**Kick-off: reusable lunch box**

Commuters and school children carry a packed meal in a bag beside books and laptops. They complain of leaks, of foods running together, and of boxes that cannot be cleaned properly. We want a reusable food storage box with a tight lid that answers all three. It sells at a low price in supermarkets, so cost matters a great deal. Plan for 200,000 a year.

**What it must do**
- Fit, closed, in a bag pocket of 230 x 150 x 85 mm.
- Weigh no more than 260 g empty.
- Hold at least 0.8 litre of food and keep three foods apart while it is carried upright.
- Let the user take out part of the meal to heat it, and leave the rest cold.
- Keep liquid in when the bag is turned upside down.
- Carry 50 N on the closed lid, from a stack of full boxes or a leaning hand.
- Close and open without tools. Any catch should take 10 to 30 N from a thumb to close and 5 to 20 N from a fingertip to open.
- Last 2,000 openings, about three years of school or work.
- Come apart for washing wherever food can lodge.

**Where it lives**
Freezer at -20 °C, dishwasher, and microwave with food at 100 °C. The lid may be loosened for heating. Everything that touches food must meet Regulation (EC) 1935/2004 and, for plastics, (EU) 10/2011.

**Who makes it**
We are a plastic housewares maker with injection moulding, blow moulding, thermoforming, welding, printing and packing. Outside firms supply tools, metal pressings, springs, and rubber and silicone parts, moulded or extruded.

Please come back with a layout, the reasons for it, and an honest list of what still needs testing.

The designer's answer:

## What the brief turns into

Three load cases shape the box.

- **Upside down.** About 0.9 kg of food puts 9 N on the lid, and the seal must stay pressed all round.
- **Stacked.** 50 N comes down on the lid. It must not crush the seal or release the catches.
- **Thumb and fingertip.** The catches must pull the lid down against the seal within 30 N, so the seal has to be soft.



## Keeping three foods apart

| Option | Result |
| --- | --- |
| Walls moulded into the box | Most room, but no food can be taken out to heat |
| Three loose tubs | Each gap between tubs costs about 10 mm at mid-height: two lips, two tapers, two walls |
| **Two loose tubs, one with a partition** | The third space costs a wall about 1.2 mm thick on average |

I take the third. Each tub is 92 x 114 mm at its rim and 55 mm high. The insides average about 83 x 105 x 54 mm, so the two hold about 0.92 litre to the brim. At the rims there is 0.5 mm between the tubs, 0.7 mm at the box's ends and 1.0 mm at its sides.

That fit leaves a full tub no fingerhold outside its rim, so the middle of the partition rises 6 mm above the rim as a grip, 40 mm long. Full, the divided tub weighs about 4.8 N; at a friction of 0.2 that takes a pinch of 4.8 / (2 x 0.2) = 12 N. With it out, the plain tub slides to the middle of the box, where fingers reach under its rim from both sides, so it needs no grip of its own.

The grip ends 5 mm under the lid's panel. Taken as a disc 109 mm across and 1.5 mm thick, the panel bends by an estimated 3.5 mm under 50 N on one spot if its edge is held stiffly, and 4.9 mm if it is free to tilt, which leaves 0.1 mm. The real panel is 179 mm long and bends more, so clearance is not shown: it must be worked out for the true shape, and the grip lowered if they touch.

## Holding the lid down

| Option | Result |
| --- | --- |
| Press-on lid | Nothing keeps drawing it down; the seal is only as tight as the user's last push |
| Separate clips on pins | Four more mouldings per box, 800,000 a year, plus pins to fit |
| **Flaps moulded with the lid on film hinges** | No extra pieces; ties the lid to a plastic that can flex |

Two flaps would be cheaper than four. With flaps on the long sides only, 158 mm of rim runs round each end between hooks. With four flaps the longest free length is 86 mm. Bow under an even load grows with the fourth power of length, so two flaps would let the ends lift about 11 times as much. I use four.

## A seal soft enough for a thumb

The body's rim presses into a silicone ring in the lid. Its section is 3.5 mm across and is squeezed to 2.5 mm, or by 29%.

A solid cord fails here. For 30 Shore A silicone (E about 1.1 MPa), E·D·(1.25c^1.5 + 50c^6) gives 0.84 N/mm, or about 490 N round the 588 mm ring. The hinges total 382 mm in length, and each carries its pull about 0.95 mm off line. The bending stress is 490/382 x 0.95 / (0.35²/6) = 60 MPa, far past yield for PP.

A tube with a 0.45 mm wall is estimated to push with 40 to 50 N. The same sum then gives 6 MPa.

## Hinge, hook and stop

**Hinge.** The web is 0.35 mm thick and 1.5 mm long. Bent a quarter turn, its skin stretches by 0.35 / (2 x 0.955) = 18%, which PP bears. A slot splits each long hinge into two lands of 60 mm, because one long thin land is hard to fill evenly.

**Hook.** Each flap has two hooks that catch under a bead on the body's ledge. The hooks sit 12 mm below the hinge and the flap's edge 26.7 mm below it, a lever of 2.2 to 1. A barb of 0.36 to 0.38 mm clicks behind the bead. On the long flaps the hook's lead-in flattens from about 50° to 16°, so the thumb gains advantage as the seal loads up. With the same lead-in the short flaps might close with only 8 N, under the 10 N asked, so theirs flattens only from 40° to 29°. At a friction of 0.3, or 17°, that multiplies the push by tan(29° + 17°) / tan(16° + 17°) = 1.6, to 13 N, or to 11 N if a third of the 8 N merely bends the hinges. The free edge stands 7 mm off the body's wall, enough for a fingertip.

**Stops.** If the lid sank more than 0.36 mm, the first barbs would drop clear of the bead and the flaps could swing out. Eight stops under the lid therefore stand on the ledge. At 50 N, evenly shared, each takes 6.25 N about 2 mm out from the wall: 6.25 x 2 / (6.9 x 1.5²/6) = 5 MPa in the ledge. All 50 N on one stop would give 39 MPa, past yield; how far the ledge beside it helps must be worked out, and the stops lengthened if that is too little.

**Locating.** The lid's inner skirt enters the mouth with about 0.6 mm of play a side. It also ends 2.5 mm above the tubs' rims, to catch them when the box is turned over, though a tub pushed hard against one side of the box is caught by only about 0.2 mm at the other, and the lid's play can undo even that. The skirt has to reach further in.

## Materials and processes

Clear copolyester looks better, but 250 cm³ at 1.18 g/cm³ is 295 g, over the limit, and it does not suit film hinges. PP at 0.90 g/cm³ gives 225 g. Metal is out because of the microwave.

| Piece | Material | Process | What it asks of the shape |
| --- | --- | --- | --- |
| Body | PP, tinted | Injection moulding, gated under the floor | 1.5 mm wall, 1.5° draft, parting at the ledge's edge, away from the sealing rim |
| Lid with flaps | PP, tinted | Injection moulding in one shot, flaps lying outward | Thin webs, barbs low enough to strip, drafted skirts |
| Plain tub | PP, tinted | Injection moulding | 1.0 mm wall, 3° draft, gate in a well under the floor |
| Divided tub | PP, tinted | Injection moulding | 1.2 mm wall, polished partition with 0.5° a side |
| Gasket | Silicone | Extruded tube, cut and joined to a ring | One even section, joint on a straight side |

At 200,000 a year four moulds are justified. Thermoformed tubs would need a folded double wall for the partition. The gate stubs are trimmed after moulding. They lie in the lid's dimple, inside the body's foot ring and in the tubs' wells, clear of every standing face.

## Bought in

Only the gasket: silicone tube, 588 mm long, closed to a ring by the supplier.

## Putting it together

1. Flex the four hinges while the lid is still warm from the mould.
2. Press the gasket into the lid's groove, which is 0.15 mm narrower than the tube, without twisting it. No glue is needed, and a gap in the inner skirt at each end lets a fingernail lift it out.
3. Stand both tubs in the body.
4. Lay the lid on with its flaps out, then fold down the long flaps and the short ones.

## Check against the brief

| Target | Verdict |
| --- | --- |
| 230 x 150 x 85 mm pocket | Met: 205 x 135 x 75 mm over the flaps |
| 260 g | Met: 250 cm³ x 0.90 + 3 g of silicone = about 230 g |
| 0.8 litre | Met: 0.92 litre to the brim |
| Three foods apart, upright | Met: three spaces, with the partition as high as the rim, 55 mm |
| Part of the meal comes out | To be tested: a pinch of about 12 N lifts the full divided tub by its grip, and the plain tub can then be taken by its rim. Wet and greasy fingers must be tried on the 6 mm grip |
| No leak upside down | To be tested |
| 50 N on the lid | To be tested: 5 MPa in the ledge is safe with the load evenly shared, but a hand over one stop may overload it, and a load on the middle of the panel bends it, works the long hinges' inner ends and may bring it down to the divided tub's grip |
| 10 to 30 N to close, 5 to 20 N to open | To be tested: estimates are 11 to 20 N and 9 to 15 N for long flaps; short ones may close with as little as 11 to 13 N, close to the 10 N asked, and their opening force is yet to be estimated |
| 2,000 openings | To be tested |
| -20 to 100 °C, dishwasher | To be tested; PP turns brittle in the freezer, so cold flaps and drops matter most. If they crack, a tougher impact grade is needed |
| Comes apart for washing | Met: lid, gasket and tubs all come out |
| Food contact | To be tested for migration |
| Low cost | Not costed |

**Weak spots**
- The lid may warp by an estimated 0.4 mm, out of 1.0 mm of squeeze. The inner skirt is 2 mm thick at its root to shrink with the heavy crown above it. Flatness must be gauged on first samples.
- The tubs are open to each other under the lid, so liquids mix if the box is tipped.
- The tubs' close fit leaves no room for a finger round their rims, so the divided tub must come out first. Unequal foods tilt it on its grip until the other hand steadies its rim.
- A stacked box stands on the lid's rim but is not located there.
- The partition's root is 1.6 mm thick on a 1.2 mm floor and may show a slight sink mark.
- The film hinges take a set, so open flaps spring only part of the way up.
- There is no vent; the flaps must be opened for heating. Left latched in the microwave, the box could burst open and scald, so raised letters on the lid's panel say OPEN ALL FLAPS BEFORE HEATING. A user may still overlook them, so this hazard stays open: the lid needs a vent, unless you tell us that the warning is enough.

design.py (build123d, millimetres) builds the pieces and their assembly, and ends with product, the parts list, where each made piece names the folder of its shop programs. Its other words: bodies: what moves as one, the first standing still; joins: how the copies of a body hold; joints: a tree, each at 0 in the pose drawn; after: joints that move first; holds_by: the pair that keeps a setting, or hand, or load; stops: copies that meet at the end of a range; order: each copy with the way it comes from, and how far; show: about six seconds of the product at work; set: formed after fitting; comes_out: pulls right out; tube: a soft hose that may be pinched shut; bends: pressed aside as the other moves; limbs: a latch, tab or flap that bends as part of its piece; carries: the load of its use; yearly: how many are made in a year; spec: the ratings, loads, sizes and flows of such a product.

FILE: design.py
"""Clip-lid lunch box: a body, a lid with four flaps on film hinges, a gasket and two loose tubs."""
from math import pi, radians, tan

from build123d import *


# Body, lid and gasket share their four corner centres; a size that ends in _R, except BEND_R, is measured out from these.
CORNER_X, CORNER_Y = 79, 44
HEIGHT = 75
WALL = 1.5
ROUND, SMALL_ROUND = 0.8, 0.4
LEAN = 0.1  # draft over the height of a rim
LAP = 0.1  # where one feature runs into or past another
DIMPLE_D, DIMPLE_FLAT, DIMPLE_H = 6, 4, 0.5  # well round the lid's gate

# Body
DRAFT = 1.5
FOOT_R, FOOT_H, FOOT_W = 13.9, 3, 1
FLOOR_Z = FOOT_H + WALL
LEDGE_R, LEDGE_Z = 21, 61
BEAD_R, BEAD_Z = 20.1, 58.4  # catch bead under the ledge's edge
BEAD_FLAT, BEAD_ROUND, BEAD_LEAD = 0.35, 0.25, 0.55  # its tip, and the height of its lead-in
RELIEF_R, RELIEF_L, RELIEF_SLOPE = 19.2, 78, 30  # the ledge is cut back between each long flap's hooks
MOUTH_R = 16.2

# Lid
PANEL_R, PANEL_Z = 10.5, 72
RIM_R, CROWN_R, CROWN_W = 19.1, 13.5, 2
SKIRT_W, SKIRT_Z, SKIRT_DRAFT = 1.2, 65, 0.75
PLUG_W, PLUG_Z = 2, 62  # the inner skirt, thick enough to shrink with the crown and keep the groove flat, and its lower edge
GROOVE_R, GROOVE_W, GROOVE_Z = 13.6, 3.3, 73.2
STOP_L = 6  # stops under the outer skirt
PRY_W, PRY_H, PRY_SLOPE = 18, 7, 70  # gap in the inner skirt at each end, for a fingernail under the gasket
NOTCH_D = 1.4  # tear stop at each end of a hinge
WARNING = {10: "OPEN ALL FLAPS", -10: "BEFORE HEATING"}  # raised on the panel, a line each side of the gate's well
WARNING_SIZE, WARNING_H = 9, 0.4

# Gasket: a tube of 30 Shore A, at its free size
GASKET_D, GASKET_WALL = 3.5, 0.45
SQUEEZE = 1  # by the body's rim when latched
GASKET_R, GASKET_Z = GROOVE_R + GROOVE_W / 2, GROOVE_Z - GASKET_D / 2
MOUTH_Z = GROOVE_Z - GASKET_D + SQUEEZE

# Film hinges
WEB_T, WEB_L, WEB_Z = 0.35, 1.5, 71.3  # thickness, land and height
WEB_BLEND = 0.5  # radius into the rim
WEB_R, EAVE_Z, FLANK_Z = RIM_R + WEB_BLEND, WEB_Z - WEB_T / 2, WEB_Z + WEB_T / 2 + WEB_BLEND
BEND_R = WEB_L / (pi / 2)
HINGE_R, HINGE_Z = WEB_R + BEND_R, WEB_Z - BEND_R
SWING, FOLD_BACK = 100, 180  # from latched to as moulded, and on until the flap meets the rim

# Flaps; their faces as (r, z), from the hinge down
TIP_Z, SLOT_Z, SLOT_CORNER = 43.5, 63.5, 4.5
FLAP_OUTSIDE = [(HINGE_R + WEB_T / 2, HINGE_Z), (21.1, 69.5), (22.3, 67.5), (23.4, 62), (23.4, 56), (23, 50), (23.5, TIP_Z)]
FLAP_INSIDE = [(HINGE_R - WEB_T / 2, HINGE_Z), (20.1, 67.5), (20.6, 63.5), (21.15, 60), (20.6, 55), (20.6, 50), (22, TIP_Z)]
LONG_FLAP = dict(width=155, bow=13, corner=13, slot=35, hook=25, hook_pitch=111, knee=0.15)
SHORT_FLAP = dict(width=87, bow=15, corner=14, slot=16, hook=15, hook_pitch=51, knee=-0.1)
SIDES = {"front flap": (-90, CORNER_Y, LONG_FLAP), "right flap": (0, CORNER_X, SHORT_FLAP),
         "back flap": (90, CORNER_Y, LONG_FLAP), "left flap": (180, CORNER_X, SHORT_FLAP)}

# Hooks; their section as (r, height over the bead's underside): nose, back, seat, barb.
# The lead-in closes it and flattens at a knee, which is lower on the short flaps to make them harder to close.
HOOK_R, HOOK_ROOT_R, KNEE_R, BARB, HOOK_ROUND = 18.1, 22, 18.7, 0.4, 0.3
HOOK = [(HOOK_R, -0.6), (HOOK_R, -1.6), (HOOK_ROOT_R, -2.3), (HOOK_ROOT_R, 0), (20.3, 0), (19.6, BARB)]

# Tubs, at their floor
TUB_L, TUB_W, TUB_H, TUB_CORNER = 82, 104, 55, 8
TUB_DRAFT, TUB_FILLET, TUB_PITCH = 3, 3, 92.5
TUB_WALL, TUB_LIP = 1, 2.1
WELL_D, WELL_H = 8, 1  # well round the gate, twice as deep as the highest vestige
PARTITION_T, PARTITION_DRAFT = 0.7, 0.5  # at the rim; its faces are polished
GRIP_L, GRIP_H, GRIP_CORNER = 40, 6, 3  # the partition's middle, raised above the rim
DIVIDED_WALL = 1.2  # near the partition's average thickness


def outline(r):
    """The box's plan at r from the corner centres."""
    return RectangleRounded(2 * (CORNER_X + r), 2 * (CORNER_Y + r), r)


def ring(section):
    """A section drawn as (r, z), swept all round the box."""
    with BuildPart() as swept:
        with BuildSketch() as plan:
            outline(FOOT_R)
        sweep(Plane.XZ * Pos(CORNER_X, 0) * section, plan.wire())
    return swept.part


def side_of(angle, reach):
    """The middle of one side of the box, with x as r."""
    return Rot(Z=angle) * Pos(reach, 0)


def edges_at(part, z):
    return part.edges().filter_by(Plane.XY).filter_by_position(Axis.Z, z - 0.01, z + 0.01)


def dimple(z, way, d=DIMPLE_D, depth=DIMPLE_H):
    """A gate's well, sunk from z up (1) or down (-1)."""
    return Solid.make_cone(d / 2, DIMPLE_FLAT / 2, depth, Plane((0, 0, z), z_dir=(0, 0, way)))


def make_body():
    under, slope = LEDGE_Z - WALL, tan(radians(DRAFT))
    with BuildSketch() as collar:  # bead, ledge and sealing rim
        Polygon((FOOT_R, under), (BEAD_R - LEAN, under), (BEAD_R, BEAD_Z), (BEAD_R + BEAD_FLAT, BEAD_Z),
                (LEDGE_R - LEAN / 2, BEAD_Z + BEAD_LEAD), (LEDGE_R, LEDGE_Z),
                (MOUTH_R + LEAN, LEDGE_Z), (MOUTH_R, MOUTH_Z), (FOOT_R, MOUTH_Z), align=None)
        fillet(collar.vertices().filter_by_position(Axis.X, MOUTH_R, BEAD_R, inclusive=(False, False)), SMALL_ROUND)
        fillet(collar.vertices().group_by(Axis.Y)[0], BEAD_ROUND)
        fillet(collar.vertices().sort_by(Axis.X)[-1], ROUND)
    with BuildPart() as body:
        with BuildSketch(Plane.XY.offset(under)):
            outline(FOOT_R + under * slope)
        extrude(amount=-under, taper=DRAFT)
        add(ring(collar.face()))
        with BuildSketch(Plane.XY.offset(MOUTH_Z)):
            outline(FOOT_R - WALL + MOUTH_Z * slope)
        extrude(amount=FLOOR_Z - MOUTH_Z, taper=DRAFT, mode=Mode.SUBTRACT)
        with BuildSketch():  # recess inside the foot ring
            outline(FOOT_R - FOOT_W)
        extrude(amount=FOOT_H, taper=DRAFT, mode=Mode.SUBTRACT)
        fillet(edges_at(body, MOUTH_Z) + edges_at(body, FLOOR_Z), ROUND)
        ledge_root = body.faces().filter_by(Plane.XY).sort_by_distance((0, CORNER_Y + MOUTH_R, under))[0].inner_wires()[0]
        fillet(edges_at(body, 0) + edges_at(body, FOOT_H) + ledge_root.edges(), SMALL_ROUND)
        with BuildSketch(Plane.XY.offset(LEDGE_Z)):  # room for the middle of a long flap to run ahead of its hooks
            with Locations((0, -CORNER_Y - LEDGE_R)):
                Trapezoid(RELIEF_L, LEDGE_R - RELIEF_R, RELIEF_SLOPE, align=(Align.CENTER, Align.MIN))
            mirror(about=Plane.XZ)
        extrude(amount=BEAD_Z - LEDGE_Z - LAP, mode=Mode.SUBTRACT)
    return body.part


def flap(width, bow, corner, slot, hook, hook_pitch, knee):
    """A latched flap with its slot and two hooks."""
    with BuildPart() as leaf:
        with BuildSketch(Plane.XZ):
            with BuildLine():
                outside, inside = Spline(FLAP_OUTSIDE), Spline(FLAP_INSIDE)
                Line(outside @ 0, inside @ 0)
                Line(outside @ 1, inside @ 1)
            make_face()
        extrude(amount=width, both=True)
        with BuildSketch(Plane.YZ) as face:
            with BuildLine():
                edge = SagittaArc((-width / 2, TIP_Z + bow), (width / 2, TIP_Z + bow), LAP - bow)
                Polyline(edge @ 0, (-width / 2, HEIGHT), (width / 2, HEIGHT), edge @ 1)
            make_face()
            fillet(face.vertices().group_by(Axis.Y)[0], corner)
        extrude(amount=2 * LEDGE_R, mode=Mode.INTERSECT)
        with BuildSketch(Pos(HOOK_ROOT_R, 0, SLOT_Z) * Rot(Y=SWING - 90 + DRAFT) * Plane.YZ.location):  # drafted as the flap lies in the mould
            RectangleRounded(slot, HEIGHT - SLOT_Z, SLOT_CORNER, align=(Align.CENTER, Align.MIN))
        extrude(amount=LEDGE_R, both=True, mode=Mode.SUBTRACT)
        with BuildSketch(*[Plane.XZ.offset(way * hook_pitch / 2) for way in (-1, 1)]) as hooks:
            with Locations((0, BEAD_Z)):
                Polygon(*HOOK, (KNEE_R, knee), align=None)
            fillet(hooks.vertices().filter_by(lambda v: v.X < BEAD_R), HOOK_ROUND)
        extrude(amount=hook / 2, both=True)
    return leaf.part


def film_hinge(width, slot, latched):
    """The web on each side of a flap's slot: bent a quarter turn, or flat as moulded, and blended into the rim."""
    length = (width - slot) / 2
    with BuildPart() as web:
        with BuildSketch(*[Plane.XZ.offset(way * (slot + length) / 2) for way in (-1, 1)]):
            if latched:
                with Locations((WEB_R, HINGE_Z)):
                    Circle(BEND_R + WEB_T / 2)
                    Circle(BEND_R - WEB_T / 2, mode=Mode.SUBTRACT)
                    Rectangle(WEB_L, WEB_L, align=Align.MIN, mode=Mode.INTERSECT)
            else:
                with Locations((WEB_R, EAVE_Z)):
                    Rectangle(WEB_L + LAP, WEB_T, align=Align.MIN)
            with Locations((WEB_R, FLANK_Z)):
                Rectangle(WEB_BLEND + LAP, FLANK_Z - EAVE_Z, align=Align.MAX)
                Circle(WEB_BLEND, mode=Mode.SUBTRACT)
        extrude(amount=length / 2, both=True)
    return web.part


# Takes a flap from latched to lying outward, where its hooks strip from the core.
UNFOLD = Pos(WEB_R + WEB_L, 0, WEB_Z) * Rot(Y=-SWING) * Pos(-HINGE_R, 0, -HINGE_Z)


def skirt(r, width, z):
    """Both faces of a skirt at z, as (r, z); r and width hold at the groove's roof."""
    lean = (GROOVE_Z - z) * tan(radians(SKIRT_DRAFT))
    return (r + lean, z), (r + width - lean, z)


def lid_stops(hook, hook_pitch):
    """Beside each hook the outer skirt comes down to the ledge, so that a load on the lid can't lower the barb past the bead."""
    with BuildPart() as stops:
        for z in (SKIRT_Z + ROUND, LEDGE_Z):
            (inside, _), (outside, _) = skirt(GROOVE_R + GROOVE_W, SKIRT_W, z)
            with BuildSketch(Plane.XY.offset(z)):  # its ends have the skirt's draft too
                with Locations((inside, (hook_pitch - hook - STOP_L) / 2)):
                    Rectangle(outside - inside, STOP_L + outside - inside, align=(Align.MIN, Align.CENTER))
        loft(ruled=True)
        mirror(about=Plane.XZ)
    return stops.part


def make_lid(latched=True):
    under, flat, outer = PANEL_Z - WALL, PANEL_R - WALL, GROOVE_R + GROOVE_W
    with BuildSketch() as rim:  # panel's edge, inner skirt, gasket groove, outer skirt, eave and crown
        with BuildLine():
            skirts = Polyline((PANEL_R, PANEL_Z), (flat, PANEL_Z), (flat, under),
                              skirt(GROOVE_R - PLUG_W, PLUG_W, under)[0], *skirt(GROOVE_R - PLUG_W, PLUG_W, PLUG_Z),
                              (GROOVE_R, GROOVE_Z), (outer, GROOVE_Z),
                              *skirt(outer, SKIRT_W, SKIRT_Z), skirt(outer, SKIRT_W, EAVE_Z)[1],
                              (RIM_R, EAVE_Z), (RIM_R, FLANK_Z))
            crown = Line((CROWN_R, HEIGHT), (CROWN_R + CROWN_W, HEIGHT))
            TangentArc(crown @ 0, skirts @ 0, tangent=(-1, 0))
            TangentArc(crown @ 1, skirts @ 1, tangent=(1, 0))
        make_face()
        fillet(rim.vertices().filter_by(lambda v: v.X > flat and round(v.Y, 3) in (under, PANEL_Z)), ROUND)
        fillet(rim.vertices().filter_by(lambda v: round(v.Y, 3) in (PLUG_Z, SKIRT_Z, GROOVE_Z)), SMALL_ROUND)
    with BuildPart() as lid:
        with BuildSketch(Plane.XY.offset(under)):
            outline(flat)
        extrude(amount=WALL)
        add([ring(rim.face()), dimple(under, -1)])
        add(dimple(PANEL_Z, -1), mode=Mode.SUBTRACT)
        with BuildSketch(Plane.YZ):
            with Locations((0, PLUG_Z)):
                Trapezoid(PRY_W, PRY_H, PRY_SLOPE, align=(Align.CENTER, Align.MIN))
        extrude(amount=CORNER_X + GASKET_R, both=True, mode=Mode.SUBTRACT)
        for angle, reach, sizes in SIDES.values():
            with Locations(side_of(angle, reach)):
                add([film_hinge(sizes["width"], sizes["slot"], latched), flap(**sizes) if latched else UNFOLD * flap(**sizes),
                     lid_stops(sizes["hook"], sizes["hook_pitch"])])
                with Locations(*[(RIM_R, way * (sizes["width"] / 2 + NOTCH_D / 2 + LAP), EAVE_Z) for way in (-1, 1)]):
                    Cylinder(NOTCH_D / 2, 2 * (HEIGHT - EAVE_Z), mode=Mode.SUBTRACT)
        with BuildSketch(Plane.XY.offset(PANEL_Z - LAP)):
            for y, words in WARNING.items():
                with Locations((0, y)):
                    Text(words, WARNING_SIZE)
        extrude(amount=LAP + WARNING_H)
    return lid.part


def make_gasket():
    with BuildSketch() as section:
        with Locations((GASKET_R, 0)):
            Circle(GASKET_D / 2)
            Circle(GASKET_D / 2 - GASKET_WALL, mode=Mode.SUBTRACT)
    return ring(section.face())


def tub(wall, divided):
    def mouth(grow):
        """The tub's plan at its top, grown outward."""
        grow += TUB_H * tan(radians(TUB_DRAFT))
        return RectangleRounded(TUB_L + 2 * grow, TUB_W + 2 * grow, TUB_CORNER + grow)

    top = Plane.XY.offset(TUB_H)
    with BuildPart() as room:
        with BuildSketch(top):
            mouth(-wall)
        extrude(amount=wall - TUB_H, taper=TUB_DRAFT)
        fillet(edges_at(room, wall), TUB_FILLET - wall)
        if divided:
            with BuildSketch(Plane.YZ):
                root = PARTITION_T + 2 * TUB_H * tan(radians(PARTITION_DRAFT))
                Trapezoid(root, TUB_H, 90 - PARTITION_DRAFT, align=(Align.CENTER, Align.MIN))
            extrude(amount=TUB_L, both=True, mode=Mode.SUBTRACT)
            roots = room.edges().filter_by_position(Axis.Y, -root, root) - edges_at(room, TUB_H)
            fillet(roots, SMALL_ROUND)
    with BuildPart() as shell:
        with BuildSketch(top):
            mouth(0)
        extrude(amount=-TUB_H, taper=TUB_DRAFT)
        fillet(edges_at(shell, 0), TUB_FILLET)
        with BuildSketch(top):
            mouth(TUB_LIP)
        extrude(amount=-TUB_WALL, taper=TUB_DRAFT)
        fillet(edges_at(shell, TUB_H - TUB_WALL), SMALL_ROUND)
        add([room.part, dimple(0, 1, WELL_D, WELL_H)], mode=Mode.SUBTRACT)  # the gate lies clear of the standing face
        add(dimple(wall, 1, WELL_D, WELL_H))
        if divided:
            with BuildSketch(top):
                Rectangle(GRIP_L, PARTITION_T)
            extrude(amount=GRIP_H, taper=PARTITION_DRAFT)
            fillet(edges_at(shell, TUB_H + GRIP_H).filter_by(Axis.Y), GRIP_CORNER)
    return shell.part


def make_plain_tub():
    return tub(TUB_WALL, divided=False)


def make_divided_tub():
    return tub(DIVIDED_WALL, divided=True)


if __name__ == "__main__":
    assembly = Compound(children=[
        Location((0, 0, 0)) * make_body(),  # Body-1
        Location((-TUB_PITCH / 2, 0, FLOOR_Z)) * make_plain_tub(),  # Plain tub-1
        Location((TUB_PITCH / 2, 0, FLOOR_Z)) * make_divided_tub(),  # Divided tub-1
        Location((0, 0, 0)) * make_lid(),  # Lid-1
        Location((0, 0, GASKET_Z)) * make_gasket(),  # Gasket-1
    ])


def flap_limb(name, angle, reach, sizes):
    """A flap as a limb of the lid."""
    side, half = side_of(angle, reach), sizes["width"] / 2 + 0.5
    a = (side * Pos(HOOK_R - LAP / 5, -half, TIP_Z - 1)).position
    b = (side * Pos(LEDGE_R + 4, half, HINGE_Z + LAP)).position
    return {"name": name, "of": "Lid-1", "box": [list(map(min, a, b)), list(map(max, a, b))],
            "at": (side * Pos(HINGE_R, 0, HINGE_Z)).position, "axis": Vector(0, -1).rotate(Axis.Z, angle),
            "range": [0, FOLD_BACK], "holds_by": [name, "Body-1"]}  # unlatched, it springs toward SWING and not toward 0


LID_LIFT, TUB_LIFT = 90, 70
OPEN, LATCHED = dict.fromkeys(SIDES, SWING), dict.fromkeys(SIDES, 0)
GREEN, HAZY = "clear #2a9a30 plastic", "#3f8f45 translucent plastic"
product = {
    "name": "Clip-lid lunch box",
    "yearly": 200000,
    "pieces": {
        "Body": {"folder": "body", "material": "PP", "finish": GREEN},
        "Lid": {"folder": "lid", "material": "PP", "finish": GREEN, "set": True},  # folded down on the box, and free to open again
        "Gasket": {"folder": "gasket", "material": "silicone", "finish": "#2f7a3a rubber", "tube": GASKET_D},  # food grade, post-cured
        "Plain tub": {"folder": "plain_tub", "material": "PP", "finish": HAZY},
        "Divided tub": {"folder": "divided_tub", "material": "PP", "finish": HAZY},
    },
    "bodies": {"box": ["Body-1"], "lid": ["Lid-1", "Gasket-1"], "plain tub": ["Plain tub-1"], "divided tub": ["Divided tub-1"]},
    "joins": [["Gasket-1", "Lid-1", "press"]],
    "bends": [["Gasket-1", "Body-1"]],  # the rim flattens the tube, which is drawn round
    "limbs": [flap_limb(name, *side) for name, side in SIDES.items()],
    "joints": [
        {"name": "lift", "type": "slide", "on": "box", "moves": "lid", "at": [0, 0, MOUTH_Z], "axis": [0, 0, 1],
         "range": [0, LID_LIFT], "comes_out": True, "holds_by": "hand", "after": OPEN},
        *[{"name": f"take {name}", "type": "slide", "on": "box", "moves": name, "at": [way * TUB_PITCH / 2, 0, FLOOR_Z],
           "axis": [0, 0, 1], "range": [0, TUB_LIFT], "comes_out": True, "holds_by": "hand", "after": {**OPEN, "lift": LID_LIFT}}
          for name, way in (("plain tub", -1), ("divided tub", 1))],
    ],
    "stops": [{"joint": "lift", "at": 0, "between": ["Lid-1", "Body-1"]},
              *[{"joint": name, "at": 0, "between": [name, "Body-1"]} for name in SIDES]],
    "order": [
        {"put": ["Body-1"]},
        {"put": ["Plain tub-1", "Divided tub-1"], "from": [0, 0, 1], "travel": TUB_LIFT},
        {"group": "lid", "steps": [{"put": ["Lid-1"]}, {"put": ["Gasket-1"], "from": [0, 0, -1], "travel": 35}]},
        {"put": ["@lid"], "from": [0, 0, 1], "travel": 35},  # with the flaps out
    ],
    "show": [
        {"move": OPEN, "seconds": 1},
        {"move": {"lift": LID_LIFT}, "seconds": 1},
        {"move": {"take plain tub": TUB_LIFT / 2, "take divided tub": TUB_LIFT}, "seconds": 1},
        {"move": {"take plain tub": 0, "take divided tub": 0}, "seconds": 0.8},
        {"move": {"lift": 0}, "seconds": 1},
        {"move": LATCHED, "seconds": 1},
    ],
    "carries": [{"on": ["Lid-1"], "newtons": 50}],
    "spec": {"size": [205, 135, HEIGHT], "grams": 200},
}
